**Folding spraying quadcopter for small fields**

**Who and why**
- Dealers and integrators sell it to growers and spraying contractors. They add their own propellers and battery packs.
- Their customers spray plots too small, steep or wet for a tractor, and carry the aircraft in a car.

**What it must do**
- Carry 5 L (5 kg) of spray liquid and deliver at least 1 L/min through standard fan tips. The spray line must hold 4 bar.
- Run on 44.4 V, at a rated 1600 W in hover with a full tank.
- Take up to 60 N of lift at each rotor, and a level 3 g landing with a full tank.

**Size and mass**
- At most 7 kg without propellers, packs and liquid.
- Ready to fly, at most 1200 mm across without propellers.
- Packed by hand without tools, propellers off, into 650 x 650 x 500 mm.
- At least 40 mm of ground clearance.

**Must fit**
- 24 inch propellers: 8 mm spigot, four M3 on a 20 or 15 mm circle.
- Two six-cell packs, each 165 x 75 x 63 mm and 1.5 kg, with XT90 plugs, changed without tools.
- Two satellite receivers with compasses, 62 mm across and 40 g each. The compasses must stay 100 mm from the motors' supply leads.

**Environment**
- Spray mist, crop chemicals, dust, rough landings on stubble.

**Volume, cost and maker**
- 500 a year. Factory cost aim: €1,800 without propellers and packs.
- We are a machining and assembly shop. We can't cut or bond carbon fibre laminate, and no single tool may cost over €25,000.

**Design reasoning**

**What 5 litres asks of four rotors**

I estimate the dry aircraft at 5.7 kg. With 5 kg of liquid, 3 kg of packs and the propellers it takes off at about 14 kg. That is 137 N, or 34 N per rotor in hover. The 60 N peak gives 240 N in all, 1.75 times the weight, which leaves enough for climbing and for gusts.

A 24 inch propeller needs about 1.0 N m at 54 turns a second to lift 34 N. Torque rises with lift, so 60 N needs about 1.75 N m.

**How far apart the rotors stand**

I put the rotors 1000 mm apart across the diagonal. Neighbours are then 707 mm apart, and 610 mm propellers leave 97 mm between tips. At 900 mm the gap would shrink to 27 mm. The 1200 mm limit would allow about 1100 mm, but each arm would grow by 50 mm and its root would carry 3 N m more for clearance I don't need. Over the pods' lamp covers the aircraft measures 1091 mm.

**Folding past the legs**

Arms that unplug would pack smallest, but every trip would then wear power contacts and risk a lost part. Arms that fold down strike their own legs, which splay out under them. So each arm folds sideways by 120 degrees about an upright pin 238 mm from the middle, all four the same way round. The feet and folded pods then fit a 590 mm square.

The pin should not carry flight loads. A collar on an M37 x 1 thread slides over the hinge and pulls the two end faces together. At 60 N the moment there is 60 x 0.258 = 15.5 N m, which puts about 440 N on the far side of a 35.5 mm face. The sockets are 7075, because the hinge cheeks are thin. An O-ring keeps the collar where it is left. Nothing latches a folded arm yet; a strap for that must be added before release.

**Aluminium arms instead of carbon**

Carbon tube would save about 35 g an arm, but we can't work it and it strains the cost aim. Standard 30 x 1 mm 6061-T6 tube is enough for the static load. At the root clamp's mouth the moment is 60 x 0.402 = 24 N m on a section modulus of 639 mm³, or 38 MPa. Even tripled at a pin hole's edge, that stays under half the 240 MPa yield; fatigue there is still to be tested. The tubes are sawn and drilled, and all four arms share the same two tubes.

The arms end in clamps between two 2 mm aluminium plates, 36 mm apart. Two dowels per clamp set the arm's direction.

**Hanging the load from the legs**

Tank and packs could hang from the centre plates. I hang them from the legs instead, 160 mm out along the arms. The weight then meets the lift before it reaches the root, and the tank plate ties the four legs together.

In a 3 g landing each foot takes 14 x 9.81 x 3 / 4 = 103 N, 122 mm outboard of the leg's upper part. That is 12.6 N m on a 16 x 1.5 mm tube, or 56 MPa. 6061-T4 yields at about 110 MPa and bends cold to the 40 mm radius.

The packs lie on a phenolic tray over the tank, with 72 mm of height for their 63 mm. Two hook-and-loop straps hold them.

**A tank around its pump**

The tank is HDPE, which resists crop chemicals. Blow moulding suits far larger numbers and a dearer tool, so at 500 a year it is rotomoulded. The body narrows to a drain at its lowest point, and a niche in its left side takes the bought diaphragm pump. It holds an estimated 5.35 L. Closed bosses are spin-welded into holes drilled after moulding, so shrinkage doesn't move the screws.

Two 110-015 tips pass about 0.59 L/min each at 3 bar, or 1.2 L/min together. They hang under the rear rotors on tubes that lean 3 degrees away from the legs.

**Motors that turn the propeller directly**

A small geared motor would need a sealed, lubricated gearbox in chemical mist. I use a 62 x 15 mm outrunner instead. At 160 rpm/V it gives 0.06 N m/A, so 1.8 N m takes 30 A in the winding. Lift pulls the shaft upward, and the lower 8 x 19 x 6 bearing takes it against a shoulder in the stator carrier. The upper bearing floats on a wave washer.

Each speed controller sits in the pod under its motor, on a thermal pad against the lower shell and in the rotor's wash. The pod is two A380 die castings, 2,000 of each a year, which spreads the cost of their dies. Milling fins, bosses and walls from solid that often would not suit the cost aim. EPDM strips seal the joint.

**Compasses above the current**

The receivers need height to clear the supply leads, but upright they make the aircraft 513 mm high, over the packing limit. So each stands on a mast that folds. Its 5 mm rod puts the receiver 126 mm above the arm's axis. The mast rings at about 70 Hz, between the rotors' 42 to 54 turns a second in hover and the blades' 84 to 108 passes. Full climb closes that gap, which the last weak spot below takes up.

**Leads and hoses**

The packs are joined in series on a distribution board on the lower plate. Supply and signal leads run inside the arm tubes and through the 19 mm bore of the fold, with loose turns as slack. Hoses run outside, under the rear arms, where a leak shows and stays away from the electronics.

**Building and servicing**

Each arm is built aside with its leads, pushed into its clamp, pinned and plugged in. Controller and motor are then plugged together and the pod is closed over the tube. Deck, upper plate, legs, tray, tank, masts and nozzles follow, and the cover goes on last with two screws. An arm's pin and pinch screws are reached through holes in the upper plate. With the cover off, the tank comes away with four screws, two plugs and its hose.

**Check against the brief**

- 5 L tank: met by estimate, 5.35 L; to be confirmed by filling.
- 1 L/min: the tips pass 1.2 L/min at 3 bar; whether the pump holds that pressure is to be tested.
- 4 bar: to be tested.
- 44.4 V: met, two 22.2 V packs in series.
- 1600 W in hover: missed by estimate. Shaft power is 4 x 1.0 N m x 339 rad/s = 1.36 kW; with losses, pump and electronics I expect 40 A, or 1.78 kW. Rotor power goes with weight to the power 1.5, so 1600 W would take about 1 kg off the aircraft. I see no cheap way to that, so before release the buyer must accept 1.78 kW, or the weight must come off.
- 60 N per rotor: the tubes hold the static load. Pods, sockets and clamps, and the fold's stiffness with a hand-tight collar, are to be tested. So is the lift itself: the motor's peak of 1.8 N m is only 3 % above the 1.75 N m it needs.
- 3 g landing: the leg tube holds; clamps and lugs need a drop test.
- 7 kg: estimated at 5.7 kg; to be weighed.
- 1200 mm across: met, 1091 mm.
- 650 x 650 x 500 mm packed: met, about 590 x 590 x 440 mm.
- 40 mm ground clearance: met, 52 mm under the drain elbow.
- Propellers: met, both screw circles and the spigot are on the hub. At the front the tips pass only about 14 mm from the mast nuts, which a run at full lift must confirm.
- Packs: met, with 9 mm above them for the straps.
- Compasses 100 mm from the leads: met, over 110 mm.
- Mist, dust and chemicals: not shown. A 14 mm gap under the cover's rim leaves the centre's boards open; they need a coating or a closed skirt, which the model lacks. The pods' seals, and the anodised spray fittings, are to be tested.
- Rough landings on stubble: not shown; drops on uneven ground must settle whether the legs need a thicker wall.
- €1,800, and €25,000 for a tool: not costed; quotes are needed, above all for the pods' dies and the cover's mould. Stock tube, shared arm pieces and the rotomoulded tank serve it.

Weak spots still open: full climb draws an estimated 88 A through plugs rated for 90 A. Their heat must be measured and, if it is too high, the buyer asked for larger plugs. The motor supply has no fuse, because one that blew in flight would drop the aircraft; the buyer must be asked about the fire risk this leaves.

The last is the masts: speed rises with the root of torque, so at the motors' peak of 1.8 N m full climb reaches about 73 turns a second. That is close to the frequency of the masts as drawn, and a cracked rod could drop its receiver into a propeller. Before release the masts must be stiffened from ring to rod, so that they ring well above the blades' 146 passes a second in full climb and still clear the propeller tips, and be run up to that speed on a tied-down aircraft. The model doesn't have these changes yet: it still has the masts without the stiffening, and no weight has been taken off for the hover power.

design.py (build123d, millimetres) builds the pieces and their assembly, and ends with product, the parts list, where each made piece names the folder of its shop programs. Its other words: bodies: what moves as one, the first standing still; joins: how the copies of a body hold; joints: a tree, each at 0 in the pose drawn; stops: copies that meet at the end of a range; couples: gears, screws, belts and cables; cables: drawn only; order: each copy with the way it comes from, and how far; show: about six seconds of the product at work; carries: the load of its use; yearly: how many are made in a year; spec: the ratings, loads, sizes and flows of such a product; drives: what moves each axis; tools: tool points with their payload; balances: it walks, flies, swims or balances. Part 1 of 4:

FILE: design.py
"""Folding 5 L spraying quadcopter, standing on its legs with the arms locked, before propellers and packs are fitted.

Arm pieces lie along +x, with z = 0 on the tube's axis. Body pieces have +x to the right and +y forward.
"""
import math
from functools import cache

from build123d import *


# Threads and clearance holes
PITCH = {2.5: 0.45, 3: 0.5, 4: 0.7, 5: 0.8}
CLEAR = {2.5: 2.9, 3: 3.4, 4: 4.5}
SLIT = 1.2
LEAD_IN = 0.5
JAMB = 3  # the lean of a moulded notch's sides
RUBBER_FIT = 0.97  # rubber is drawn free, and stretched onto its seat
SEAL_FIT = 0.8  # flat seals are drawn free, and squeezed to this share

# Arm
ROTOR_X = 500
TUBE_D, TUBE_BORE, SOCKET_BORE, KEY_HOLE = 30, 28, 30.1, 3.1
TUBE_R = TUBE_D / 2
BUSH_L, ARM_LEADS = 8, [(4, -2, 3.4), (-4, -2, 3.4), (0, 4, 1.8)]  # y, z and diameter of plus, minus and signal
BUSH_DEPTH, BUSH_SLIT, SLACK_R, BRAID_D, BRAID_L = 60, 0.2, 10, 8.5, 80
INNER_FROM, INNER_TO, OUTER_FROM, OUTER_TO = 72, 220, 250, 455
ROOT_PIN_X, LEG_X, MAST_X, FORK_RIVET_X, TONGUE_RIVET_X, HOSE_BAND_X, POD_SCREW_X = 84, 160, 177, 209, 281, 333, 441

# Cover
COVER_ARMS, COVER_SIDES, COVER_H, COVER_Z = 214, 191, 44, -4
COVER_WALL, COVER_DRAFT, COVER_CORNER = 2, 1, 8
COVER_BEVEL_H, COVER_BEVEL_ANGLE, COVER_LEDGE, COVER_BLEND = 5.5, 38, 1, 3
LEAD_Y, LEAD_Z, LEAD_NOTCH, PACK_LEAD_D, PACK_LEAD_PITCH = -18, 1, (24, 11), 5, 5.2
STATUS_Z, STATUS_D = 16, 11

# Centre frame
PLATE_T, PLATE_INSET, DECK_Z = 2, 3.5, 18
ROOT_X, ROOT_L, ROOT_W, ROOT_EAR, ROOT_EAR_Z, ROOT_PINCH_Y = 70, 28, 38, 27, 5.5, 23
ROOT_HOLES = [(x, y) for x in (6, ROOT_L - 6) for y in (-15, 15)]
ROOT_PINCH = [(x, ROOT_PINCH_Y) for x in (7, ROOT_L - 7)]
ROOT_TAP, DOWEL_D, DOWEL_L, DOWEL_PLAY = 7, 2, 6, 0.1
ROOT_DOWELS = [(ROOT_L / 2, y) for x, y in ROOT_HOLES[:2]]
PILLARS = [(a * x, b * y) for x, y in ((85, 38), (38, 85)) for a in (-1, 1) for b in (-1, 1)]
HATCH_D, STATUS_NOTCH, KEY_WAY = 100, (28, 9), 4.5
LEAD_TIE_X, LEAD_TIE_SPAN, TIE_W, TIE_T = -62, 23, 3.5, 1
EDGE_TIE, EDGE_TIE_R = (27, -87), 2.1  # its hole in the lower plate, and its bend round the plate's edge
BLOCK, BLOCK_L, BLOCK_HOLE_Y, BLOCK_X, BLOCK_LEAD_IN = 8, 20, 6.5, 88.9, 1.5
COVER_SCREW_Z = DECK_Z + PLATE_T + BLOCK / 2

# Boards
BOARD_T, PDB_D, PDB_SPACER, PDB_PILLAR = 1.6, 88, 5, 18
PDB_HOLES = [(x, y) for x in (-14, 14) for y in (-34, 34)]
PDB_PADS = [(-15, 9), (-34, 5.5), (-34, -5.5), (-15, -9)]  # pack A plus and minus, pack B plus and minus
XT60_R, XT30_R, PIN_BACK, XT60_PITCH, XT30_PITCH, PACK_LEAD_HOLE = 29, 32, 1.5, 7.2, 5, 3.8
PDB_Z = -DECK_Z + PDB_SPACER
FC_DECK, FC_PAD, FC_SIZE = (50, 78), (44, 50, 3), (48, 72.6, 22.8)
FC_DECK_Z = PDB_Z + BOARD_T + PDB_PILLAR
PMU_SIZE, PMU_Y, RADIO_SIZE, RADIO_X = (53.4, 34.4, 14.5), 71, (22, 40, 11), 69
PORT_SIZE, PORT_PITCH, PORT_LEVEL, SIGNAL_GRIP, SIGNAL_SOCKET = (5.5, 3.5, 3), 7, 0.65, 1.5, (7, 4.5, 4.2)  # JST GH signal plugs
ESC_R, ESC_NOSE, ESC_SHOULDER, ESC_POST, ESC_TAP = 32, (22.5, 17), 13, 3, 5.2
ESC_HOLES = [(-7, -27.3), (-7, 27.3), (18, -13), (18, 13)]
ESC_SUPPLY_X, ESC_PHASE_X, MR60_PITCH, ESC_SIGNAL = -23, -9.5, 6.5, (-22.7, 12.2)
THERMAL_PAD, PAD_X = (30, 22, ESC_POST + 0.2), -5  # drawn free

# Fold
FOLD_X, FOLD_Y, FOLD_ANGLE, KNUCKLE = 238, 13, 120, 3.5
SLEEVE_D, NOSE_D, FOLD_BORE = 33, 35.5, 19
FLARE, FLARE_TOOL_R, FLARE_GAP = 1.5, 2, 50  # the lead way's mouths; the tongue socket's ends so many degrees from the tongue
FOLD_THREAD, FOLD_PITCH, THREAD_FROM, THREAD_TO = 37, 1, -16, -9
FORK_FROM, FLANGE_TO, TONGUE_TO = -44, 7, 50
TONGUE_W, TONGUE_R, FORK_GAP, FORK_SLOT_TO, FORK_SLOT_Y, FORK_SLOT_CORNER, FORK_RAMP = 9, 3.3, 9.2, -8.5, 8, 2.2, 3
PIN_D, PIN_L, PIN_BOND, PIN_PLAY = 3, 20, 0.03, 0.05
COLLAR_D, COLLAR_L, COLLAR_NECK_D, COLLAR_GRIP_L, COLLAR_TRAVEL = 41, 29, 38.6, 24, 27
COLLAR_BORE, COLLAR_LIP_D, COLLAR_THREAD_L, COLLAR_RELIEF = 35.9, 33.2, 8, (37.2, 2)
COLLAR_GROOVE, COLLAR_GROOVE_Z = (35.6, 2), 25
FLUTES, FLUTE_R, FLUTE_DEPTH = 10, 6, 0.8

# Motor pod, about the rotor's axis
POD_R, POD_WALL, POD_TOP_H, POD_BASE_H, POD_ROOF, POD_DRAFT = 36, 2.5, 17.5, 12, 3, 2
POD_MOUTH, POD_FIN_R, POD_ROOT_R, POD_FINS, POD_FIN_PITCH = -85, 18.5, 16.7, 12, 4
POD_BAND_W, POD_SEAT_Z, POD_EAR_H, POD_RELIEF, POD_BEAD_R, POD_SPINE = 19, 19.2, 6, 0.8, 20, (9, 2.4)
POD_EARS = [(x, y) for x in (-79, -70.5) for y in (-21, 21)]
POD_BOSSES, POD_BOSS_D, POD_TAP = [(20.1, -22.6), (20.1, 22.6)], 7.2, 9
POD_RIBS, POD_RIB_H, NOZZLE_BOSS_D, NOZZLE_BOSS_Z, NOZZLE_PCD, NOZZLE_TAP, NOZZLE_PILOT = 36, 3, 13, 19, 24, 6, (8, 3)
GASKET_W, GASKET_T, POD_GATE = 3.1, 1, (5, 3.4)
POD_PILOT_D, POD_PILOT_DEPTH, POD_CUP = 22, 1.5, (14, 5)
PHASE_X, PHASE_HOLE, PHASE_PCD, PHASE_LEAD_D = -25, 9, 4, 2.4
LAMP_FROM, LAMP_R, LAMP_W, LAMP_H, LAMP_TAPER, LAMP_CORNER, LAMP_EDGE = 25.5, 45.5, 44, 14.2, 5, 6, 3
LAMP_WALL, LAMP_DRAFT, LAMP_PLAY, LAMP_FLANGE = 1.5, 0.75, 0.3, (36, 17, 1.5)

# Motor, from the pod's top face up
STATOR_D, STATOR_BORE, STACK_Z, STACK_H, SLOTS, POLES, AIR_GAP = 62, 36, 4, 15, 24, 28, 0.4
CARRIER_D, CARRIER_PILOT, CARRIER_WAIST, MOTOR_PCD, CARRIER_TAP, CARRIER_VENT = 40, 1.2, 16, 28, 7, 5
BEARING_BORE, BEARING_D, BEARING_W, BEARING_RING_D = 8, 19, 6, 11.5  # 698-2RS, sealed on both sides
BEARING_PRESS, BEARING_SLIP, BEARING_FLOAT, WAVE_GAP, WAVE_SQUEEZE, WAVE_T = 0.01, 0.01, 0.02, 1, 0.4, 0.2
CARRIER_H = STACK_Z + STACK_H
RING_D, RING_BORE, RING_Z, RING_TOP = 69.4, 66.4, 1.5, 21.8
BELL_D, BELL_TOP, BELL_WEB, BELL_SPIGOT, BELL_ROOM_D = 70, 26, 2, 2, 63
HUB_D, HUB_TOP_D, HUB_TOP, HUB_BOSS_D, HUB_NOSE_D, HUB_BORE, HUB_RECESS_D = 35, 30, 29, 26, 11.3, 8.2, 10
SHAFT_FROM, SHAFT_HEAD_D, SHAFT_HEAD_Z, SHAFT_HEAD_H, SHAFT_SPIGOT_D, SHAFT_TOP = 0.3, 9.5, 27, 1.5, 8, 31
SHAFT_PRESS, SHAFT_TAP, SHAFT_CENTRE, SHAFT_WASHER_T = 0.03, 8, (3.5, 1), 1.6
PROP_CIRCLES, PROP_TAP = ((20, 0), (15, 45)), 6  # propeller hub, 4 x M3 on each circle

# Legs
BAND_W, BAND_R, BAND_EAR, BAND_SCREW_Y, BAND_GAP, CAP_EAR_Z, CAP_TOP = 12, 17.5, 22, 18.5, 0.5, 10, 18
SADDLE_D, SADDLE_Z, SADDLE_END, SADDLE_EAR_Z, SADDLE_SHOULDER = 21, -16, -50, -6, 12
LEG_D, LEG_WALL, LEG_TOP, LEG_BOLT_Z, KNEE_Z, KNEE_R, SPLAY, SHIN = 16, 1.5, -20, -42, -130, 40, 28, 268
FOOT_SOLE, FOOT_R = 4.5, 4
FOOT_STEM, FOOT_HOLLOW = 16, 7
LUG_Z, LUG_RING_D, LUG_RING_H, LUG_HOLE_X = -115, 21, 8, -24
STUB_D, STUB_FROM, STUB_TO, STUB_EDGE, STUB_FLAT = 12, -10, -30, 4, 5
LUG_PINCH_X, LUG_HEAD_Y, LUG_HEAD_D, LUG_SLIT, LUG_SLIT_X = -14, 3, 6, 2, -19
STUB_Z = LUG_Z + STUB_FLAT

# Receiver masts
MAST_RING_W, MAST_RING_R, MAST_RING_TOP, MAST_HORN_W, MAST_SCREW_Y = 5, 16.6, 20, 5, 13
MAST_EAR_Y, MAST_EAR_Z, MAST_PINCH_Z = 4.4, -24, -21
MAST_SPAN, MAST_TOE_W, MAST_TOE_T = 34, 6, 2.5
MAST_NUT_Z, MAST_NUT_D, MAST_NUT_L, MAST_NUT_GRIP, MAST_NUT_TIP = 3, 15, 25, 13, 8
MAST_THREAD, MAST_PITCH, MAST_THREAD_Z, MAST_POST_D, MAST_POST_H = 12, 1, (4.5, 10), 10.6, 17.5
MAST_PIN_Z, MAST_PIN_L, MAST_PLAY, MAST_GLAND, MAST_NUT_TAP, MAST_FOLD = 13.5, 10, 0.1, (7.6, 1.8), 9, 90
MAST_D, MAST_L, MAST_HUB_D, MAST_TOP_D, MAST_TOP_H, MAST_TOP_SOCKET = 5, 92, 12, 30, 12, 9
MAST_TAP, MAST_FLAT, MAST_FLAT_L, MAST_SET_Z, MAST_PLATE_T, MAST_TIE_Z = 7, 2, 6, 4, 2, 88
MAST_STOW = -115  # the way each mast folds, from its arm's direction
GPS_D, GPS_H, GPS_LEAD_D, GPS_PCD, GPS_TAP = 62, 14.3, 3, 22, 5.5
GPS_AIMS = (45, -45)  # forward, from the directions of the front right and the front left arm
MAST_ROD_Z = MAST_RING_TOP + MAST_PIN_Z - MAST_D / 2
MAST_TOP_Z = MAST_ROD_Z + MAST_L - MAST_TOP_SOCKET
MAST_NUT_TRAVEL = MAST_TIE_Z - TIE_W / 2 - MAST_RING_TOP - MAST_NUT_Z - MAST_NUT_L  # up to the lead's tie

# Tank plate and battery tray
TANK_PLATE, TANK_PLATE_T = (218, 176), 2
TANK_BOLT_HOLE = 5.5  # the tank swells and shrinks more than the plate
TANK_PLATE_Z = LUG_Z - TANK_PLATE_T
LUG_AT = (LEG_X + LUG_HOLE_X) * math.sqrt(0.5)
LUG_HOLES = [(a * LUG_AT, b * LUG_AT) for a in (-1, 1) for b in (-1, 1)]
TANK_BOLTS = [(x, y) for x in (-110, 110) for y in (-76, 76)]
TRAY, TRAY_RISE = (180, 180), 15
TRAY_POSTS = [(x, y) for x in (-56, 56) for y in (-62, 62)]
TRAY_SLOT, TRAY_SLOT_X, TRAY_SLOT_PITCH, TRAY_SLOTS = (21, 4), 74, 8.5, 7
TRAY_Z = LUG_Z + TRAY_RISE
BATTERY_PAD, BATTERY_PAD_Y = (168, 16, 4), (-74, 0, 74)  # under both edges of two packs 75 wide
STRAP_W, STRAP_T, STRAP_X, STRAP_SLOT, STRAP_SLOT_Y = 20, 1.2, (-30, 30), (25, 4), 84

# Tank, from its top face down: a bevelled shoulder, upright flanks and a funnel
# Rows: z, half width, rear wall, front wall, rear bulge, filler nose, half width of bulge and nose, the nose's middle, and the corner radii of body, bulge and nose
FILLER_X = 32
TANK_ROWS = [(0, 123, -90, 90, -106, 163, 46, FILLER_X, 14, 15, 36),
             (-15, 128, -93, 94, -116, 167, 50, FILLER_X, 16, 24, 40),
             (-68, 126, -79, 91, -98, 142, 48, FILLER_X, 16, 20, 34),
             (-162, 42, -30, 52, -37, 64, 14, 12, 10, 8, 8)]
TANK_WALL, TANK_EDGE, TANK_COVE, TANK_ROOT, BULGE_FLANK, NOSE_FLANK = 2.5, 6, 4, 2, 35, 4
SUMP_Z = TANK_ROWS[-1][0]
NICHE_X, NICHE_W, NICHE_TOP, NICHE_CORNER, NICHE_DRAFT = -68, 82, -77, 10, 2  # the pump's niche
FILLER_Y, FILLER_D, FILLER_H, FILLER_PITCH = 127, 60, 20, 6  # DIN 61 neck
DRAIN_D, DRAIN_H, DRAIN_PITCH, DRAIN_BORE = 28, 16, 3, 20  # DIN 28 neck
NECK_GASKET, CAP_PLAY = 1.5, 0.3
BOSS_D, BOSS_FLANGE, BOSS_PILOT_D, BOSS_PILOT_L, INSERT_FLATS, INSERT_L = 16, 3.5, 11, 9, 6, 10.5
VENT_D, VENT_STEM_D, VENT_PCD = 14, 2, 8
TANK_Z = TANK_PLATE_Z - BOSS_FLANGE
PUMP_Y, PUMP_Z, PUMP_AXIS, PUMP_FOOT_T = 10, -104, 27, 4
PUMP_BOLTS, PUMP_BOLT_HOLE = [(y, z) for y in (-27, 27) for z in (-12, 12)], 4.8  # ISO 273 coarse

# Nozzles
SPOUT_D, SPOUT_L, SPOUT_PORT_Z, SPOUT_WAY, SPOUT_SPLAY = 17, 68, -48, 5, 3
SPOUT_FLANGE, SPOUT_SPIGOT = (31, 5), (NOZZLE_PILOT[0] - 0.1, 2)
PORT_THREAD, PORT_FACE_D, PORT_FACE_X, PORT_SEAL, TAIL_L = 5, 9, -7, 0.8, 13
DROP_D, DROP_BORE, DROP_L, DROP_THREAD, DROP_SEAL = 12, 6, 125, 12, 2  # M12 x 1 at both ends
VALVE_AIMS = (-115, 180)  # where each holder's valve looks when it is screwed tight, from its arm's direction
DROP_Z = DROP_THREAD - SPOUT_L
NOZZLE_Z = DROP_Z - DROP_L + DROP_THREAD
HOSE_D, SUCTION_D = 8, 12


def sin(angle):
    return math.sin(math.radians(angle))


def cos(angle):
    return math.cos(math.radians(angle))


def tan(angle):
    return math.tan(math.radians(angle))


ARM_Z = -KNEE_Z + (SHIN + FOOT_SOLE - FOOT_R) * cos(SPLAY) + (LEG_D / 2 - FOOT_R) * sin(SPLAY) + FOOT_R
UP, DOWN = (Align.CENTER, Align.CENTER, Align.MIN), (Align.CENTER, Align.CENTER, Align.MAX)
ALONG_X, ALONG_Y = Rot(0, 90, 0), Rot(-90, 0, 0)  # turn +z into +x and +y
BACK_X, BACK_Y, FLIP = Rot(0, -90, 0), Rot(90, 0, 0), Rot(180, 0, 0)


def spots(points, z):
    return [Pos(x, y, z) for x, y in points]


def circle_of(diameter, count, start=0):
    return [(diameter / 2 * cos(start + 360 * k / count), diameter / 2 * sin(start + 360 * k / count)) for k in range(count)]


def round_arms(points):
    """Points given on one arm, for all four, in the body's axes."""
    return [(x * cos(a) - y * sin(a), x * sin(a) + y * cos(a)) for a in (45, 135, 225, 315) for x, y in points]


MOTOR_HOLES = circle_of(MOTOR_PCD, 4, 45)
PROP_HOLES = [p for d, start in PROP_CIRCLES for p in circle_of(d, 4, start)]
NOZZLE_HOLES = circle_of(NOZZLE_PCD, 4, 45)
GPS_HOLES = circle_of(GPS_PCD, 2)
PLATE_DOWELS = round_arms([(ROOT_X + x, y) for x, y in ROOT_DOWELS])
ROOT_SCREWS = round_arms([(ROOT_X + x, y) for x, y in ROOT_HOLES])
BLOCK_SCREWS = [(-s * BLOCK_X, s * LEAD_Y + y) for s in (1, -1) for y in (-BLOCK_HOLE_Y, BLOCK_HOLE_Y)]


def drilled(places, d, depth):
    """Holes that run along -z of each place."""
    with Locations(*places):
        Cylinder(d / 2, depth, align=DOWN, mode=Mode.SUBTRACT)


def tapped(places, d, depth):
    """Blind threads, drilled three pitches deeper."""
    drilled(places, d, depth)
    drilled(places, d - PITCH[d], depth + 3 * PITCH[d])


def half_section(points, plane=Plane.XZ):
    """A sketch through (radius, height) points, to be revolved."""
    with BuildSketch(plane) as section:
        Polygon(*points, align=None)
    return section.sketch


def along_arm(points):
    """A sketch through (radius, x) points, to be revolved about the arm's axis."""
    return half_section([(x, r) for r, x in points], Plane.XY)


def corners_at(sketch, points):
    return [v for v in sketch.vertices() if any(math.dist((v.X, v.Y), p) < 0.3 for p in points)]


# ---------------------------------------------------------------- centre


def octagon(inset):
    with BuildSketch() as plan:
        Rectangle(COVER_SIDES - 2 * inset, COVER_SIDES - 2 * inset)
        Rectangle(COVER_ARMS - 2 * inset, COVER_ARMS - 2 * inset, rotation=45, mode=Mode.INTERSECT)
        fillet(plan.vertices(), COVER_CORNER - inset)
    return plan.sketch


def cover_side(z):
    """How far the cover's long faces stand from the middle at height z."""
    return COVER_SIDES / 2 - (z - COVER_Z) * tan(COVER_DRAFT)


@cache
def cover_outside():
    skirt = COVER_H - COVER_BEVEL_H
    with BuildPart() as body:
        extrude(Pos(0, 0, COVER_Z) * octagon(0), amount=skirt, taper=COVER_DRAFT)
        extrude(Pos(0, 0, COVER_Z + skirt) * octagon(skirt * tan(COVER_DRAFT) + COVER_LEDGE), amount=COVER_BEVEL_H, taper=COVER_BEVEL_ANGLE)
        fillet(body.faces().sort_by(Axis.Z)[-1].edges(), COVER_BLEND)
        fillet(body.faces().filter_by(Plane.XY).sort_by(Axis.Z)[1].outer_wire().edges(), 0.8 * COVER_LEDGE)
    return body.part


@cache
def cover_hollow():
    """The room under the cover, with the notches for the four arms and the pack leads."""
    skirt, notch_r = COVER_H - COVER_BEVEL_H - COVER_WALL, TUBE_R + 0.2
    with BuildPart() as room:
        extrude(Pos(0, 0, COVER_Z) * octagon(COVER_WALL), amount=skirt, taper=COVER_DRAFT)
        extrude(Pos(0, 0, COVER_Z + skirt) * octagon(COVER_WALL + skirt * tan(COVER_DRAFT)), amount=COVER_BEVEL_H, taper=COVER_BEVEL_ANGLE)
        fillet([edge for edge in room.edges() if edge.bounding_box().min.Z > 0 and edge.bounding_box().size.Z < 0.01], 1.5)
        with BuildSketch(Plane.YZ.rotated((0, 0, 45)), Plane.YZ.rotated((0, 0, 135))):
            with BuildLine():
                jamb = (notch_r * cos(JAMB), notch_r * sin(JAMB))
                foot = jamb[0] + (jamb[1] - COVER_Z) * tan(JAMB)
                ThreePointArc(jamb, (0, notch_r), (-jamb[0], jamb[1]))
                Polyline(jamb, (foot, COVER_Z), (-foot, COVER_Z), (-jamb[0], jamb[1]))
            make_face()
        extrude(amount=COVER_ARMS / 2 + 2, both=True)
        with BuildSketch(Plane.YZ.offset(-COVER_SIDES / 2 - 2)) as notch:
            with Locations((LEAD_Y, COVER_Z)):
                Trapezoid(LEAD_NOTCH[0] * RUBBER_FIT + 0.5, LEAD_Z + LEAD_NOTCH[1] / 2 - COVER_Z, 90 - JAMB, align=(Align.CENTER, Align.MIN))
            fillet(notch.vertices().group_by(Axis.Y)[-1], 4)
        extrude(amount=COVER_WALL + 4)
    return room.part


COVER_SCREWS = [Rot(0, 0, a) * Pos(-cover_side(COVER_SCREW_Z), LEAD_Y, COVER_SCREW_Z) * BACK_X for a in (0, 180)]
STATUS_AT = Pos(0, -cover_side(STATUS_Z), STATUS_Z) * Rot(90 - COVER_DRAFT, 0, 0)


def make_cover():
    with BuildPart() as cover:
        add(cover_outside())
        add(cover_hollow(), mode=Mode.SUBTRACT)
        drilled([at * Pos(0, 0, 1) for at in COVER_SCREWS], CLEAR[3], COVER_WALL + 2)
        drilled([STATUS_AT * Pos(0, 0, 1)], STATUS_D, COVER_WALL + 2)
    return cover.part


def make_lower_plate():
    with BuildPart() as plate:
        extrude(octagon(PLATE_INSET), amount=PLATE_T)
        drilled(spots(ROOT_SCREWS + PILLARS + PDB_HOLES, PLATE_T), CLEAR[3], PLATE_T)
        drilled(spots(PLATE_DOWELS, PLATE_T), DOWEL_D + DOWEL_PLAY, PLATE_T)
        drilled(spots([EDGE_TIE], PLATE_T), KEY_WAY, PLATE_T)
    return plate.part


def make_upper_plate():
    edge = PLATE_INSET - COVER_SIDES / 2
    with BuildPart() as plate:
        with BuildSketch() as plan:
            add(octagon(PLATE_INSET))
            Circle(HATCH_D / 2, mode=Mode.SUBTRACT)
            with Locations((0, edge)):
                RectangleRounded(STATUS_NOTCH[0], 2 * STATUS_NOTCH[1], 2.5, mode=Mode.SUBTRACT)
        extrude(amount=PLATE_T)
        drilled(spots(ROOT_SCREWS + PILLARS + BLOCK_SCREWS, PLATE_T), CLEAR[3], PLATE_T)
        # An arm comes out with this plate in place: its pin screw and pinch screws are reached through it.
        drilled(spots(round_arms([(ROOT_PIN_X, 0)]), PLATE_T), 7, PLATE_T)
        drilled(spots(round_arms([(ROOT_X + x, y) for x, y in ROOT_PINCH]), PLATE_T), KEY_WAY, PLATE_T)
        drilled(spots([(LEAD_TIE_X, LEAD_Y + side * LEAD_TIE_SPAN / 2) for side in (-1, 1)], PLATE_T), KEY_WAY, PLATE_T)
    return plate.part


def make_controller_deck():
    with BuildPart() as deck:
        with BuildSketch():
            RectangleRounded(*FC_DECK, 5)
        extrude(amount=PLATE_T)
        drilled(spots(PDB_HOLES, PLATE_T), CLEAR[3], PLATE_T)
    return deck.part


def root_clamp_outline():
    """An extruded section, waisted between its four feet."""
    foot, waist = DECK_Z - ROOT_TAP - 3, TUBE_R + 2.5
    with BuildSketch() as outline:
        Rectangle(ROOT_W, 2 * DECK_Z)
        with Locations((-ROOT_W / 2, 0)):
            Rectangle(ROOT_W - 2 * waist, 2 * foot, mode=Mode.SUBTRACT)
        with Locations((ROOT_EAR / 2, 0)):
            Rectangle(ROOT_EAR, 2 * ROOT_EAR_Z)
        fillet(outline.vertices(), 0.6)
    return outline.sketch


def make_root_clamp():
    stop = INNER_FROM - ROOT_X
    with BuildPart() as clamp:
        extrude(Plane.YZ * root_clamp_outline(), amount=ROOT_L)
        revolve(along_arm([(0, 0), (TUBE_BORE / 2, 0), (TUBE_BORE / 2, stop), (TUBE_R, stop), (TUBE_R, ROOT_L - LEAD_IN), (TUBE_R + LEAD_IN, ROOT_L), (0, ROOT_L)]), Axis.X, mode=Mode.SUBTRACT)
        tapped(spots(ROOT_HOLES, DECK_Z) + [at * FLIP for at in spots(ROOT_HOLES, -DECK_Z)], 3, ROOT_TAP)
        drilled([at * FLIP for at in spots(ROOT_DOWELS, -DECK_Z)], DOWEL_D, DOWEL_L - PLATE_T + 1)
        drilled(spots([(ROOT_PIN_X - ROOT_X, 0)], DECK_Z), 3, 6)
        drilled(spots(ROOT_PINCH, ROOT_EAR_Z), 3, 2 * ROOT_EAR_Z)
        drilled(spots(ROOT_PINCH, ROOT_EAR_Z), CLEAR[3], ROOT_EAR_Z)
        with Locations((ROOT_L / 2, ROOT_EAR / 2, 0)):
            Box(ROOT_L, ROOT_EAR, SLIT, mode=Mode.SUBTRACT)
    return clamp.part


def make_cover_block():
    with BuildPart() as block:
        Box(BLOCK, BLOCK_L, BLOCK)
        chamfer(block.edges().filter_by(Axis.Y).group_by(Axis.Z)[-1].sort_by(Axis.X)[0], BLOCK_LEAD_IN)  # guides the cover's rim
        drilled(spots([(0, -BLOCK_HOLE_Y), (0, BLOCK_HOLE_Y)], BLOCK / 2) + [Pos(BLOCK / 2, 0, 0) * ALONG_X], 3, BLOCK)
    return block.part


def make_distribution_board():
    with BuildPart() as board:
        Cylinder(PDB_D / 2, BOARD_T, align=UP)
        drilled(spots(PDB_HOLES, BOARD_T), 3.2, BOARD_T)
        drilled(spots(PDB_PADS, BOARD_T), PACK_LEAD_HOLE, BOARD_T)
        drilled(spots(round_arms([(XT60_R - PIN_BACK, side * XT60_PITCH / 2) for side in (-1, 1)]), BOARD_T), 2.7, BOARD_T)
        drilled([Rot(0, 0, a) * Pos(XT30_R - PIN_BACK, side * XT30_PITCH / 2, BOARD_T) for a in (0, 90) for side in (-1, 1)], 1.9, BOARD_T)
    return board.part


# ---------------------------------------------------------------- arms and folds


def arm_tube(length, keys):
    with BuildPart() as tube:
        with BuildSketch(Plane.YZ):
            Circle(TUBE_R)
            Circle(TUBE_BORE / 2, mode=Mode.SUBTRACT)
        extrude(amount=length)
        drilled(spots([(x, 0) for x in keys], TUBE_R), KEY_HOLE, 4)  # rivets and screws' tips key the tube
    return tube.part


INNER_KEYS = [x - INNER_FROM for x in (ROOT_PIN_X, LEG_X, FORK_RIVET_X)]
OUTER_KEYS = [x - OUTER_FROM for x in (TONGUE_RIVET_X, POD_SCREW_X)]


def make_inner_tube():
    return arm_tube(INNER_TO - INNER_FROM, INNER_KEYS)


def make_outer_tube():
    return arm_tube(OUTER_TO - OUTER_FROM, OUTER_KEYS)


def socket_bore(mouth, seat, end):
    """(radius, x) of a fold socket's inside: the tube's seat, a funnel, and the way for the leads."""
    way, r = math.copysign(1, seat - mouth), SOCKET_BORE / 2
    return [(r + LEAD_IN, mouth), (r, mouth + way * LEAD_IN), (r, seat), (TUBE_BORE / 2, seat), (FOLD_BORE / 2, seat + way * 4), (FOLD_BORE / 2, end)]


FORK_OUTSIDE = [(SLEEVE_D / 2 - 0.3, FORK_FROM), (SLEEVE_D / 2, FORK_FROM + 0.3), (SLEEVE_D / 2, THREAD_FROM), (NOSE_D / 2, THREAD_FROM), (FOLD_THREAD / 2, THREAD_FROM + 0.75),
                (FOLD_THREAD / 2, THREAD_TO - 0.75), (NOSE_D / 2, THREAD_TO), (NOSE_D / 2, KNUCKLE - LEAD_IN), (NOSE_D / 2 - LEAD_IN, KNUCKLE)]
FORK_INSIDE = socket_bore(FORK_FROM, INNER_TO - FOLD_X, KNUCKLE - FLARE) + [(FOLD_BORE / 2 + FLARE, KNUCKLE)]
TONGUE_OUTSIDE = [(SLEEVE_D / 2 - 0.3, TONGUE_TO), (SLEEVE_D / 2, TONGUE_TO - 0.3), (SLEEVE_D / 2, FLANGE_TO), (NOSE_D / 2, FLANGE_TO), (NOSE_D / 2, -TONGUE_R)]
TONGUE_INSIDE = socket_bore(TONGUE_TO, OUTER_FROM - FOLD_X, -TONGUE_R)
BEVEL = FOLD_ANGLE - 90
HEEL = (KNUCKLE, FOLD_Y - KNUCKLE * tan(BEVEL / 2))


def fork_cheek():
    """The round about the pin, and the flat on which the other socket lies when it is folded."""
    flat = FOLD_Y + KNUCKLE
    with BuildLine() as cheek:
        FilletPolyline((FORK_SLOT_TO - FORK_RAMP, flat + FORK_RAMP), (FORK_SLOT_TO, flat), (0, flat), radius=3.2)
        RadiusArc((0, flat), (KNUCKLE, FOLD_Y), KNUCKLE)
        Line((KNUCKLE, FOLD_Y), (KNUCKLE, FOLD_Y - 2))
    return cheek.line


def fork_relief():
    top = FOLD_Y + KNUCKLE + FORK_RAMP
    with BuildSketch() as relief:
        with BuildLine():
            add(fork_cheek())
            Polyline((KNUCKLE, FOLD_Y - 2), (KNUCKLE + 2, FOLD_Y - 2), (KNUCKLE + 2, top), (FORK_SLOT_TO - FORK_RAMP, top))
        make_face()
    return relief.sketch


def make_fork_socket():
    with BuildPart() as fork:
        revolve(along_arm(FORK_OUTSIDE + FORK_INSIDE[::-1]), Axis.X)
        extrude(fork_relief(), amount=FOLD_THREAD / 2, both=True, mode=Mode.SUBTRACT)
        with BuildSketch(Plane.XZ.offset(-FORK_SLOT_Y)):
            RectangleRounded(-2 * FORK_SLOT_TO, FORK_GAP, FORK_SLOT_CORNER)
        extrude(amount=-FOLD_THREAD / 2, mode=Mode.SUBTRACT)
        drilled([Pos(0, FOLD_Y, NOSE_D / 2)], PIN_D + PIN_BOND, NOSE_D)
        drilled([Pos(FORK_RIVET_X - FOLD_X, 0, SLEEVE_D / 2)], KEY_HOLE, 4)
    return fork.part


TONGUE_CROWN = (-TONGUE_R * cos(45), FOLD_Y + TONGUE_R * sin(45))
TONGUE_TIP = (TONGUE_CROWN[0] + 2.6, TONGUE_CROWN[1] + 2.6)


def tongue_nose():
    with BuildLine() as nose:
        ThreePointArc((0, FOLD_Y - TONGUE_R), (-TONGUE_R, FOLD_Y), TONGUE_CROWN)
        Line(TONGUE_CROWN, TONGUE_TIP)
    return nose.line


FLARE_R = FOLD_BORE / 2 + FLARE - FLARE_TOOL_R
FLARE_ENDS = [(FLARE_R * cos(FLARE_GAP), side * FLARE_R * sin(FLARE_GAP)) for side in (1, -1)]


def make_tongue_socket():
    with BuildPart() as socket:
        revolve(along_arm(TONGUE_OUTSIDE + TONGUE_INSIDE[::-1]), Axis.X)
        # End face, and the bevel that stops the fold
        with BuildSketch():
            Polygon((-5, -20), (KNUCKLE, -20), HEEL, (HEEL[0] + 8 * sin(BEVEL), HEEL[1] + 8 * cos(BEVEL)), (-5, 20), align=None)
        extrude(amount=NOSE_D / 2 + 1, both=True, mode=Mode.SUBTRACT)
        # Flared mouth of the lead way
        flare = along_arm([(FLARE_R - FLARE_TOOL_R, KNUCKLE), (FLARE_R + FLARE_TOOL_R, KNUCKLE), (FLARE_R, KNUCKLE + FLARE_TOOL_R)])
        revolve(Rot(FLARE_GAP, 0, 0) * flare, Axis.X, 360 - 2 * FLARE_GAP, mode=Mode.SUBTRACT)
        with Locations(*[Pos(KNUCKLE, y, z) * ALONG_X for y, z in FLARE_ENDS]):
            Cone(FLARE_TOOL_R, 0, FLARE_TOOL_R, align=UP, mode=Mode.SUBTRACT)
        # Tongue
        with BuildSketch() as tongue:
            with BuildLine():
                add(tongue_nose())
                Polyline(TONGUE_TIP, (FLANGE_TO, TONGUE_TIP[1]), (FLANGE_TO, FOLD_Y - TONGUE_R), (0, FOLD_Y - TONGUE_R))
            make_face()
        extrude(amount=TONGUE_W / 2, both=True)
        revolve(along_arm([(NOSE_D / 2, -5), (NOSE_D, -5), (NOSE_D, FLANGE_TO), (NOSE_D / 2, FLANGE_TO)]), Axis.X, mode=Mode.SUBTRACT)
        drilled([Pos(0, FOLD_Y, TONGUE_W / 2)], PIN_D + PIN_PLAY, TONGUE_W)
        drilled([Pos(TONGUE_RIVET_X - FOLD_X, 0, SLEEVE_D / 2)], KEY_HOLE, 4)
    return socket.part


COLLAR_LIP_Z = FLANGE_TO - THREAD_FROM
COLLAR_OUTSIDE = [(COLLAR_D / 2 - 0.8, 0), (COLLAR_D / 2, 0.8), (COLLAR_D / 2, COLLAR_GRIP_L - 1.2), (COLLAR_NECK_D / 2, COLLAR_GRIP_L), (COLLAR_NECK_D / 2, COLLAR_L - 1), (COLLAR_NECK_D / 2 - 1, COLLAR_L)]
FLUTE_CENTRES = circle_of(COLLAR_D + 2 * (FLUTE_R - FLUTE_DEPTH), FLUTES)


def make_lock_collar():
    with BuildPart() as collar:
        revolve(half_section(COLLAR_OUTSIDE + [(COLLAR_LIP_D / 2, COLLAR_L), (COLLAR_LIP_D / 2, COLLAR_LIP_Z), (COLLAR_BORE / 2, COLLAR_LIP_Z), (COLLAR_BORE / 2, COLLAR_THREAD_L),
                                               (FOLD_THREAD / 2, COLLAR_THREAD_L), (FOLD_THREAD / 2, 0)]), Axis.Z)
        for z, (d, width) in ((COLLAR_THREAD_L, COLLAR_RELIEF), (COLLAR_GROOVE_Z, COLLAR_GROOVE)):
            drilled([Pos(0, 0, z + width)], d, width)
        drilled(spots(FLUTE_CENTRES, COLLAR_L), 2 * FLUTE_R, COLLAR_L)
    return collar.part


# ---------------------------------------------------------------- motor pods
# Both shells are built with the parting face on z = 0 and the outside toward +z.


def pod_outside(height):
    first = POD_MOUTH + 1
    comb = [(0, POD_MOUTH - 1), (POD_BEAD_R, POD_MOUTH - 1), (POD_BEAD_R, first + 1), (POD_ROOT_R, first + 1.6)]  # the bead round the mouth
    for x in (first + k * POD_FIN_PITCH for k in range(1, POD_FINS)):
        comb += [(POD_ROOT_R, x - 1.1), (POD_FIN_R, x - 0.75), (POD_FIN_R, x + 0.75), (POD_ROOT_R, x + 1.1)]
    comb += [(POD_ROOT_R, -37), (10.5, -26), (0, -26)]
    stop = OUTER_TO - ROTOR_X
    with BuildPart() as shell:
        # Smooth band along the socket
        revolve(along_arm([(0, POD_MOUTH - 1), (POD_FIN_R + 0.2, POD_MOUTH - 1), (POD_FIN_R + 0.2, stop), (0, stop)]), Axis.X, 180)
        with BuildSketch():
            with Locations((POD_MOUTH - 1, 0)):
                Rectangle(2 * (stop - 0.5 - POD_MOUTH + 1), POD_BAND_W + 1)
        extrude(amount=POD_FIN_R + 1, taper=POD_DRAFT, mode=Mode.INTERSECT)
        # Finned socket, its flange and ears
        revolve(along_arm(comb), Axis.X, 180)
        with BuildSketch():
            with Locations((POD_MOUTH / 2 - 16, 0)):
                Rectangle(-POD_MOUTH - 30, 2 * POD_FIN_R + 1)
        extrude(amount=3.5, taper=POD_DRAFT)
        with BuildSketch():
            with Locations(*[(x, 0) for x, y in POD_EARS if y > 0]):
                SlotCenterToCenter(2 * POD_EARS[1][1], 7, rotation=90)
        extrude(amount=POD_EAR_H, taper=POD_DRAFT)
        split(bisect_by=Plane((POD_MOUTH, 0, 0), z_dir=(cos(POD_DRAFT), 0, -sin(POD_DRAFT))))
        # Neck and drum
        with BuildSketch():
            Polygon((-47, -18), (-17, -31), (-17, 31), (-47, 18), align=None)
        extrude(amount=8, taper=POD_DRAFT)
        top_r = POD_R - height * tan(POD_DRAFT)
        revolve(half_section([(0, 0), (POD_R, 0), (top_r + tan(POD_DRAFT), height - 1), (top_r - 1, height), (0, height)]), Axis.Z)
        with Locations((0, POD_R - 1, 0)):  # a flat where the gate is trimmed off
            Box(POD_GATE[0], 2, POD_GATE[1], align=UP)
    return shell.part


def lamp_wedge(half, angle, start=LAMP_FROM):
    """Corners of an outline that narrows outward from the lamp cover's rim."""
    side = [(x, half - (x - LAMP_FROM) * tan(angle)) for x in (LAMP_R + 1, start)]
    return side + [(x, -y) for x, y in side[::-1]]


def pod_hollow(depth):
    """The room for tube, leads and controller, and the window for the lamp cover."""
    stop = OUTER_TO - ROTOR_X
    with BuildPart() as room:
        with BuildSketch():
            Circle(POD_R - POD_WALL)
        extrude(amount=depth, taper=3)
        fillet(room.edges().sort_by(Axis.Z)[-1], 1)
        with BuildSketch():
            Polygon((-43, -15.5), (-18, -27), (-18, 27), (-43, 15.5), align=None)
        extrude(amount=5.5, taper=3)
        revolve(along_arm([(0, POD_MOUTH - 2), (TUBE_R + LEAD_IN, POD_MOUTH - 2), (TUBE_R + LEAD_IN, POD_MOUTH + 0.5), (TUBE_R, POD_MOUTH + 1.5), (TUBE_R, stop), (TUBE_BORE / 2, stop + 0.2),
                           (TUBE_BORE / 2, -38), (8, -28), (0, -27)]), Axis.X, 180)
        with BuildSketch():
            Polygon(*lamp_wedge(LAMP_W / 2 + LAMP_PLAY, LAMP_TAPER, POD_BOSSES[0][0]), align=None)
        extrude(amount=LAMP_H / 2, taper=JAMB)
        with BuildSketch():  # the screws' bosses run square into the wall
            for x, y in POD_BOSSES:
                SlotCenterPoint((1.1 * x, 1.1 * y), (x, y), POD_BOSS_D)
        extrude(amount=depth, taper=-POD_DRAFT, mode=Mode.SUBTRACT)
    return room.part


def pod_cup():
    """The closed room under the motor for its shaft screw."""
    d, depth = POD_CUP
    return Pos(0, 0, POD_TOP_H - depth) * Cone(d / 2, d / 2 + (depth + 1) * tan(3), depth + 1, align=UP)


@cache
def pod_top_outside():
    with BuildPart() as shell:
        add(pod_outside(POD_TOP_H))
        with Locations((POD_SCREW_X - ROTOR_X, 0, TUBE_R)):
            Cone(3.9, 3.6, POD_SEAT_Z - TUBE_R, align=UP)
        with BuildSketch(Plane.XY.offset(TUBE_R)):  # a rib across the last fins
            with Locations((OUTER_TO - ROTOR_X + POD_SPINE[0] / 2 - 1, 0)):
                Rectangle(*POD_SPINE)
        extrude(amount=POD_FIN_R - TUBE_R - 0.2, taper=POD_DRAFT)
        add(pod_cup(), mode=Mode.SUBTRACT)
    return shell.part


@cache
def pod_top_hollow():
    with BuildPart() as room:
        add(pod_hollow(POD_TOP_H - POD_ROOF))
        with Locations((0, 0, POD_TOP_H - POD_ROOF)):
            Cone(POD_CUP[0] / 2 + 1.5, POD_PILOT_D / 2, POD_CUP[1] + 2 - POD_ROOF, align=DOWN, mode=Mode.SUBTRACT)
    return room.part


def make_pod_top():
    with BuildPart() as shell:
        add(pod_top_outside())
        add(pod_top_hollow(), mode=Mode.SUBTRACT)
        drilled([Pos(0, 0, POD_TOP_H)], POD_PILOT_D, POD_PILOT_DEPTH)
        drilled([Pos(PHASE_X, 0, POD_TOP_H)], PHASE_HOLE, POD_ROOF)
        drilled(spots(MOTOR_HOLES, POD_TOP_H), CLEAR[3], POD_ROOF)
        drilled(spots(POD_EARS, POD_EAR_H), CLEAR[3], POD_EAR_H)
        drilled([Pos(POD_SCREW_X - ROTOR_X, 0, POD_SEAT_Z)], 3, 6)
        tapped([at * FLIP for at in spots(POD_BOSSES, 0)], 3, POD_TAP)
    return shell.part


POD_FLOOR = POD_BASE_H - POD_WALL
NOZZLE_SEAT = Pos(0, 0, NOZZLE_BOSS_Z) * Rot(0, SPOUT_SPLAY, 0)  # leans the drop tube away from its leg
NOZZLE_SCREWS = [NOZZLE_SEAT * at for at in spots(NOZZLE_HOLES, 0)]


@cache
def pod_base_outside():  # underside
    ribs = [a for a in (360 * (k + 0.5) / POD_RIBS for k in range(POD_RIBS))
            if abs(a - 180) > 30 and all(math.dist(p, (29 * cos(a), 29 * sin(a))) > clear for points, clear in ((POD_BOSSES, 5), (ESC_HOLES, 7.5)) for p in points)]
    rise = NOZZLE_BOSS_Z + 1 - POD_BASE_H
    with BuildPart() as shell:
        add(pod_outside(POD_BASE_H))
        with BuildPart(mode=Mode.PRIVATE) as rib:
            for size, height, draft in (((9, 2), POD_RIB_H, 4), ((9.9, 2.9), 0.6, 45)):
                with BuildSketch():
                    Rectangle(*size)
                extrude(amount=height, taper=draft)
        with Locations(*[Rot(0, 0, a) * Pos(29.4, 0, POD_BASE_H) for a in ribs]):
            add(rib.part)
        # Bosses that keep the controller's threads blind
        with Locations(*spots(ESC_HOLES, POD_BASE_H)):
            Cone(3, 2.7, POD_RIB_H, align=UP)
        # Seat for a nozzle mount: a cored pilot, and four bosses on webs
        with BuildSketch(Plane.XY.offset(POD_BASE_H)):
            Circle(NOZZLE_BOSS_D / 2)
            with PolarLocations(NOZZLE_PCD / 2, 4, start_angle=45):
                Circle(3.5)
            with PolarLocations(NOZZLE_PCD / 4, 4, start_angle=45):
                Rectangle(NOZZLE_PCD / 2, 3)
        extrude(amount=rise, taper=POD_DRAFT)
        with Locations(NOZZLE_SEAT):
            Cylinder(NOZZLE_PCD / 2 + 4, 3, align=UP, mode=Mode.SUBTRACT)
        with Locations((0, 0, POD_BASE_H)):
            Cone(3, 3 + rise * tan(3), rise, align=UP, mode=Mode.SUBTRACT)
    return shell.part


@cache
def pod_base_hollow():
    with BuildPart() as room:
        add(pod_hollow(POD_FLOOR))
        with Locations(*spots(ESC_HOLES, POD_FLOOR)):
            Cone(2.7, 3, ESC_POST, align=DOWN, mode=Mode.SUBTRACT)
    return room.part


def make_pod_base():
    with BuildPart() as shell:
        add(pod_base_outside())
        add(pod_base_hollow(), mode=Mode.SUBTRACT)
        split(bisect_by=Plane.XY.offset(POD_RELIEF))  # room for the gaskets, and for the ears to squeeze the tube
        drilled(spots(POD_EARS, POD_EAR_H), 3, POD_EAR_H)
        drilled(spots(POD_BOSSES, POD_BASE_H), CLEAR[3], POD_BASE_H)
        tapped([at * FLIP for at in spots(ESC_HOLES, POD_FLOOR - ESC_POST)], 2.5, ESC_TAP)
        tapped(NOZZLE_SCREWS, 3, NOZZLE_TAP)
        drilled([NOZZLE_SEAT], *NOZZLE_PILOT)
        with Locations(NOZZLE_SEAT * Pos(0, 0, -NOZZLE_PILOT[1])):  # the drill's point
            Cone(0, NOZZLE_PILOT[0] / 2, NOZZLE_PILOT[0] / 2 / tan(59), align=DOWN, mode=Mode.SUBTRACT)
    return shell.part


def shell_gasket_outline():
    """A strip on one side's rim: from the socket's mouth it runs along the tube, and round the drum to the lamp cover."""
    inner, mouth, stop, edge = POD_R - GASKET_W, POD_MOUTH + 0.5, OUTER_TO - ROTOR_X, POD_FIN_R + 0.2
    with BuildSketch() as strip:
        with BuildLine():
            bend, end = 121, math.degrees(math.asin(LAMP_W / 2 / POD_R))
            rim = [(r * cos(a), r * sin(a)) for r, last in ((POD_R, end), (inner, end + 5)) for a in (bend, 90, last)]
            ThreePointArc(*rim[:3])
            ThreePointArc(*rim[3:])
            Line(rim[2], rim[5])
            Polyline(rim[0], (stop, edge), (mouth, edge), (mouth, TUBE_R), (stop, TUBE_R), rim[3])
        make_face()
    return strip.sketch


def make_shell_gasket():
    with BuildPart() as gasket:
        extrude(shell_gasket_outline(), amount=GASKET_T, dir=(0, 0, 1))
    return gasket.part


def lamp_body(inset):
    with BuildPart() as body:
        with BuildSketch() as plan:
            Polygon(*lamp_wedge(LAMP_W / 2 - inset, LAMP_TAPER), align=None)
            Circle(LAMP_R - inset, mode=Mode.INTERSECT)
            fillet([v for v in plan.vertices() if v.X > LAMP_FROM + 1 and abs(v.Y) > 1], LAMP_CORNER - inset)
        extrude(amount=LAMP_H, both=True)
        extrude(half_section(lamp_wedge(LAMP_H / 2 - inset, LAMP_DRAFT)), amount=LAMP_W, both=True, mode=Mode.INTERSECT)
        fillet([edge for edge in body.edges() if edge.center().X > LAMP_FROM + 1 and abs(edge.center().Z) > 1], LAMP_EDGE - inset)
    return body.part


def make_lamp_cover():
    with BuildPart() as lamp:
        add(lamp_body(0))
        with BuildSketch(Plane.YZ.offset(LAMP_FROM)):  # lips behind the window's head and sill
            RectangleRounded(*LAMP_FLANGE[:2], 1)
        extrude(amount=LAMP_FLANGE[2], taper=1)
        add(lamp_body(LAMP_WALL), mode=Mode.SUBTRACT)
    return lamp.part


def speed_controller_outline():
    with BuildSketch() as plan:
        Circle(ESC_R)
        with Locations((ESC_SHOULDER, 0)):
            Rectangle(ESC_R, 2 * ESC_R, align=(Align.MIN, Align.CENTER), mode=Mode.SUBTRACT)
            Rectangle(ESC_NOSE[0] - ESC_SHOULDER, 2 * ESC_NOSE[1], align=(Align.MIN, Align.CENTER))
        fillet([v for v in plan.vertices() if v.X > 0], 1.5)
    return plan.sketch


ESC_SUPPLY = [(ESC_SUPPLY_X, side * XT60_PITCH / 2) for side in (1, -1)]  # plus, minus
ESC_PHASES = [(ESC_PHASE_X, k * MR60_PITCH) for k in (1, 0, -1)]

def make_speed_controller():
    with BuildPart() as board:
        extrude(speed_controller_outline(), amount=BOARD_T)
        drilled(spots(ESC_HOLES + ESC_SUPPLY + ESC_PHASES, BOARD_T), 2.7, BOARD_T)
    return board.part


# ---------------------------------------------------------------- motors

CARRIER_OUTSIDE = [(STATOR_BORE / 2 - 0.03 - LEAD_IN, CARRIER_H), (STATOR_BORE / 2 - 0.03, CARRIER_H - LEAD_IN), (STATOR_BORE / 2 - 0.03, STACK_Z), (CARRIER_D / 2, STACK_Z), (CARRIER_D / 2, 0),
                   (POD_PILOT_D / 2 - 0.03, 0), (POD_PILOT_D / 2 - 0.03, 0.3 - CARRIER_PILOT), (POD_PILOT_D / 2 - 0.33, -CARRIER_PILOT)]
# The lower bearing is pressed against its shoulder and takes the thrust. The upper one slides in its seat, on a wave washer that preloads both.
SEAT_R, FLOAT_R, WAVE_Z = (BEARING_D - BEARING_PRESS) / 2, (BEARING_D + BEARING_FLOAT) / 2, CARRIER_H - BEARING_W - WAVE_GAP
CARRIER_INSIDE = [(SEAT_R + 0.3, -CARRIER_PILOT), (SEAT_R, 0.3 - CARRIER_PILOT), (SEAT_R, BEARING_W), (CARRIER_WAIST / 2, BEARING_W),
                  (CARRIER_WAIST / 2, WAVE_Z), (FLOAT_R, WAVE_Z), (FLOAT_R, CARRIER_H - 0.3), (FLOAT_R + 0.3, CARRIER_H)]
CARRIER_VENTS = circle_of(MOTOR_PCD, 4)


def make_stator_carrier():
    with BuildPart() as carrier:
        revolve(half_section(CARRIER_OUTSIDE + CARRIER_INSIDE), Axis.Z)
        tapped([at * FLIP for at in spots(MOTOR_HOLES, 0)], 3, CARRIER_TAP + 1)
        drilled(spots(CARRIER_VENTS, CARRIER_H), CARRIER_VENT, CARRIER_H)
    return carrier.part


BELL_LOW, BELL_CEILING = RING_TOP - BELL_SPIGOT, BELL_TOP - BELL_WEB
BELL_OUTSIDE = [(HUB_TOP_D / 2, HUB_TOP), (HUB_D / 2, BELL_TOP), (BELL_D / 2 - 1, BELL_TOP), (BELL_D / 2, BELL_TOP - 1), (BELL_D / 2, RING_TOP), (RING_BORE / 2 - 0.02, RING_TOP),
                (RING_BORE / 2 - 0.02, BELL_LOW + 0.3), (RING_BORE / 2 - 0.32, BELL_LOW)]
BELL_INSIDE = [(BELL_ROOM_D / 2, BELL_LOW), (BELL_ROOM_D / 2, BELL_CEILING), (HUB_BOSS_D / 2, BELL_CEILING), (HUB_BOSS_D / 2, BELL_LOW), (HUB_NOSE_D / 2, BELL_LOW), (HUB_NOSE_D / 2, CARRIER_H),
               (HUB_BORE / 2, CARRIER_H), (HUB_BORE / 2, SHAFT_HEAD_Z), (HUB_RECESS_D / 2, SHAFT_HEAD_Z), (HUB_RECESS_D / 2, HUB_TOP)]


def make_rotor_bell():
    with BuildPart() as bell:
        revolve(half_section(BELL_OUTSIDE + BELL_INSIDE), Axis.Z)
        tapped(spots(PROP_HOLES, HUB_TOP), 3, PROP_TAP)
    return bell.part


RING_OUTSIDE = [(RING_D / 2 - 0.3, RING_TOP), (RING_D / 2, RING_TOP - 0.3), (RING_D / 2, RING_Z)]
RING_INSIDE = [(RING_BORE / 2 + 0.3, RING_TOP), (RING_BORE / 2, RING_TOP - 0.3), (RING_BORE / 2, RING_Z)]


def make_flux_ring():
    with BuildPart() as ring:
        revolve(half_section(RING_OUTSIDE + RING_INSIDE[::-1]), Axis.Z)
    return ring.part


# The shaft slides into the bearings and ends short, so that its screw clamps both inner rings and their spacer against the hub.
SHAFT_SEAT_D, JOURNAL_R = HUB_BORE + SHAFT_PRESS, (BEARING_BORE - BEARING_SLIP) / 2
SHAFT_OUTSIDE = [(JOURNAL_R - 0.3, SHAFT_FROM), (JOURNAL_R, SHAFT_FROM + 0.3), (JOURNAL_R, CARRIER_H + 0.5), (SHAFT_SEAT_D / 2, CARRIER_H + 1.5), (SHAFT_SEAT_D / 2, SHAFT_HEAD_Z),
                 (SHAFT_HEAD_D / 2, SHAFT_HEAD_Z), (SHAFT_HEAD_D / 2, SHAFT_HEAD_Z + SHAFT_HEAD_H), (SHAFT_SPIGOT_D / 2, SHAFT_HEAD_Z + SHAFT_HEAD_H),
                 (SHAFT_SPIGOT_D / 2, SHAFT_TOP - LEAD_IN), (SHAFT_SPIGOT_D / 2 - LEAD_IN, SHAFT_TOP)]


def make_rotor_shaft():
    with BuildPart() as shaft:
        r, floor = SHAFT_CENTRE[0] / 2, SHAFT_TOP - SHAFT_CENTRE[1]
        revolve(half_section([(0, SHAFT_FROM), *SHAFT_OUTSIDE, (r, SHAFT_TOP), (r, floor), (0, floor - r / tan(59))]), Axis.Z)
        tapped([Pos(0, 0, SHAFT_FROM) * FLIP], 4, SHAFT_TAP)
    return shaft.part


def make_stator_stack():
    with BuildPart() as stack:
        with BuildSketch():
            Circle(STATOR_D / 2)
            Circle(STATOR_D / 2 - 1.2, mode=Mode.SUBTRACT)
            with PolarLocations(STATOR_D / 2, SLOTS, start_angle=180 / SLOTS):
                Rectangle(4, 1.6, mode=Mode.SUBTRACT)
            with PolarLocations(25, SLOTS):
                Rectangle(10.6, 2.6)
            Circle(STATOR_BORE / 2 + 2.5)
            Circle(STATOR_BORE / 2, mode=Mode.SUBTRACT)
        extrude(amount=STACK_H)
    return stack.part


def make_stator_winding():
    with BuildPart() as winding:
        with BuildSketch(Plane.YZ.offset(21)):
            with Locations((0, STACK_H / 2)):
                RectangleRounded(5.2, STACK_H + 3.6, 1.8)
                Rectangle(2.6, STACK_H, mode=Mode.SUBTRACT)
        coil = extrude(amount=8.4, mode=Mode.PRIVATE)
        with PolarLocations(0, SLOTS):
            add(coil)
        revolve(half_section([(22, -2.2), (27, -2.2), (27, -1), (22, -1)]), Axis.Z)
    return winding.part


def make_magnet_ring():
    with BuildPart() as ring:
        with BuildSketch():
            Circle(RING_BORE / 2 - 0.03)
            Circle(STATOR_D / 2 + AIR_GAP, mode=Mode.SUBTRACT)
            with PolarLocations(STATOR_D / 2 + AIR_GAP, POLES):
                Rectangle(2.8, 1, mode=Mode.SUBTRACT)
        extrude(amount=BELL_LOW - STACK_Z)
    return ring.part


# ---------------------------------------------------------------- legs


def leg_cap_outline():
    with BuildSketch() as outline:
        with Locations((0, CAP_TOP - BAND_R)):
            Circle(BAND_R)
        RectangleRounded(2 * BAND_EAR, 2 * CAP_EAR_Z, 1)
        fillet([v for v in outline.vertices() if abs(v.X) < BAND_R and abs(v.Y - CAP_EAR_Z) < 0.01], 2.2)
        Circle(TUBE_R, mode=Mode.SUBTRACT)
        split(bisect_by=Plane.XZ.offset(-BAND_GAP), keep=Keep.BOTTOM)
    return outline.sketch


BAND_SCREWS = [(0, -BAND_SCREW_Y), (0, BAND_SCREW_Y)]


def make_leg_cap():
    with BuildPart() as cap:
        extrude(Plane.YZ * leg_cap_outline(), amount=BAND_W / 2, both=True)
        drilled(spots(BAND_SCREWS, BAND_R), CLEAR[3], BAND_R)
        drilled([Pos(0, 0, CAP_TOP)], 3, CAP_TOP)
    return cap.part


def leg_saddle_outline():
    with BuildSketch() as outline:
        side = [(SADDLE_SHOULDER, SADDLE_Z), (BAND_EAR, SADDLE_EAR_Z), (BAND_EAR, -BAND_GAP)]
        Polygon(*side, *[(-y, z) for y, z in side[::-1]], align=None)
        Circle(TUBE_R, mode=Mode.SUBTRACT)
    return outline.sketch


def make_leg_saddle():
    with BuildPart() as saddle:
        extrude(Plane.YZ * leg_saddle_outline(), amount=BAND_W / 2, both=True)
        bore = LEG_D / 2 + 0.05
        revolve(half_section([(0, SADDLE_Z), (SADDLE_D / 2, SADDLE_Z), (SADDLE_D / 2, SADDLE_END), (bore + LEAD_IN, SADDLE_END), (bore, SADDLE_END + LEAD_IN), (bore, LEG_TOP), (0, LEG_TOP)]), Axis.Z)
        drilled(spots(BAND_SCREWS, 0), 3, -SADDLE_Z)
        drilled([Pos(0, SADDLE_D / 2, LEG_BOLT_Z) * ALONG_Y], CLEAR[3], SADDLE_D)
    return saddle.part


KNEE_TANGENT = KNEE_R * tan(SPLAY / 2)
ANKLE = (SHIN * sin(SPLAY), KNEE_Z - SHIN * cos(SPLAY))


def make_leg():
    with BuildPart() as leg:
        with BuildLine(Plane.XZ) as path:
            FilletPolyline((0, LEG_TOP), (0, KNEE_Z), ANKLE, radius=KNEE_R)
        with BuildSketch(Plane.XY.offset(LEG_TOP)):
            Circle(LEG_D / 2)
            Circle(LEG_D / 2 - LEG_WALL, mode=Mode.SUBTRACT)
        sweep(path=path.line)
        drilled([Pos(0, LEG_D / 2, LEG_BOLT_Z) * ALONG_Y], CLEAR[3], LEG_D)
        drilled([Pos(0, LEG_D / 2, STUB_Z) * ALONG_Y], KEY_HOLE, 4)  # sets the tray clamp's height and angle
    return leg.part


def tray_clamp_outline():
    """The eye round the leg, and its neck toward the stub."""
    with BuildSketch() as outline:
        Circle(LUG_RING_D / 2)
        Rectangle(2 - STUB_FROM, STUB_D + 0.4, align=(Align.MAX, Align.CENTER))
        fillet([v for v in outline.vertices() if STUB_FROM < v.X < 0], 3.2)
    return outline.sketch


STUB_FLARE = (LUG_RING_D / 2 + 1, STUB_FROM + (LUG_RING_D - STUB_D) / 2 + 1)  # radius and x at which the cone behind the stub ends
LUG_PIN = Pos(0, LUG_RING_D / 2, 0) * ALONG_Y
LUG_PINCH = Pos(LUG_PINCH_X, LUG_HEAD_Y, 0) * ALONG_Y
LUG_SLIT_PATH = [(LUG_SLIT - LEG_D / 2, 0), (LUG_SLIT_X, 0), (LUG_SLIT_X, STUB_D / 2 + LUG_SLIT)]
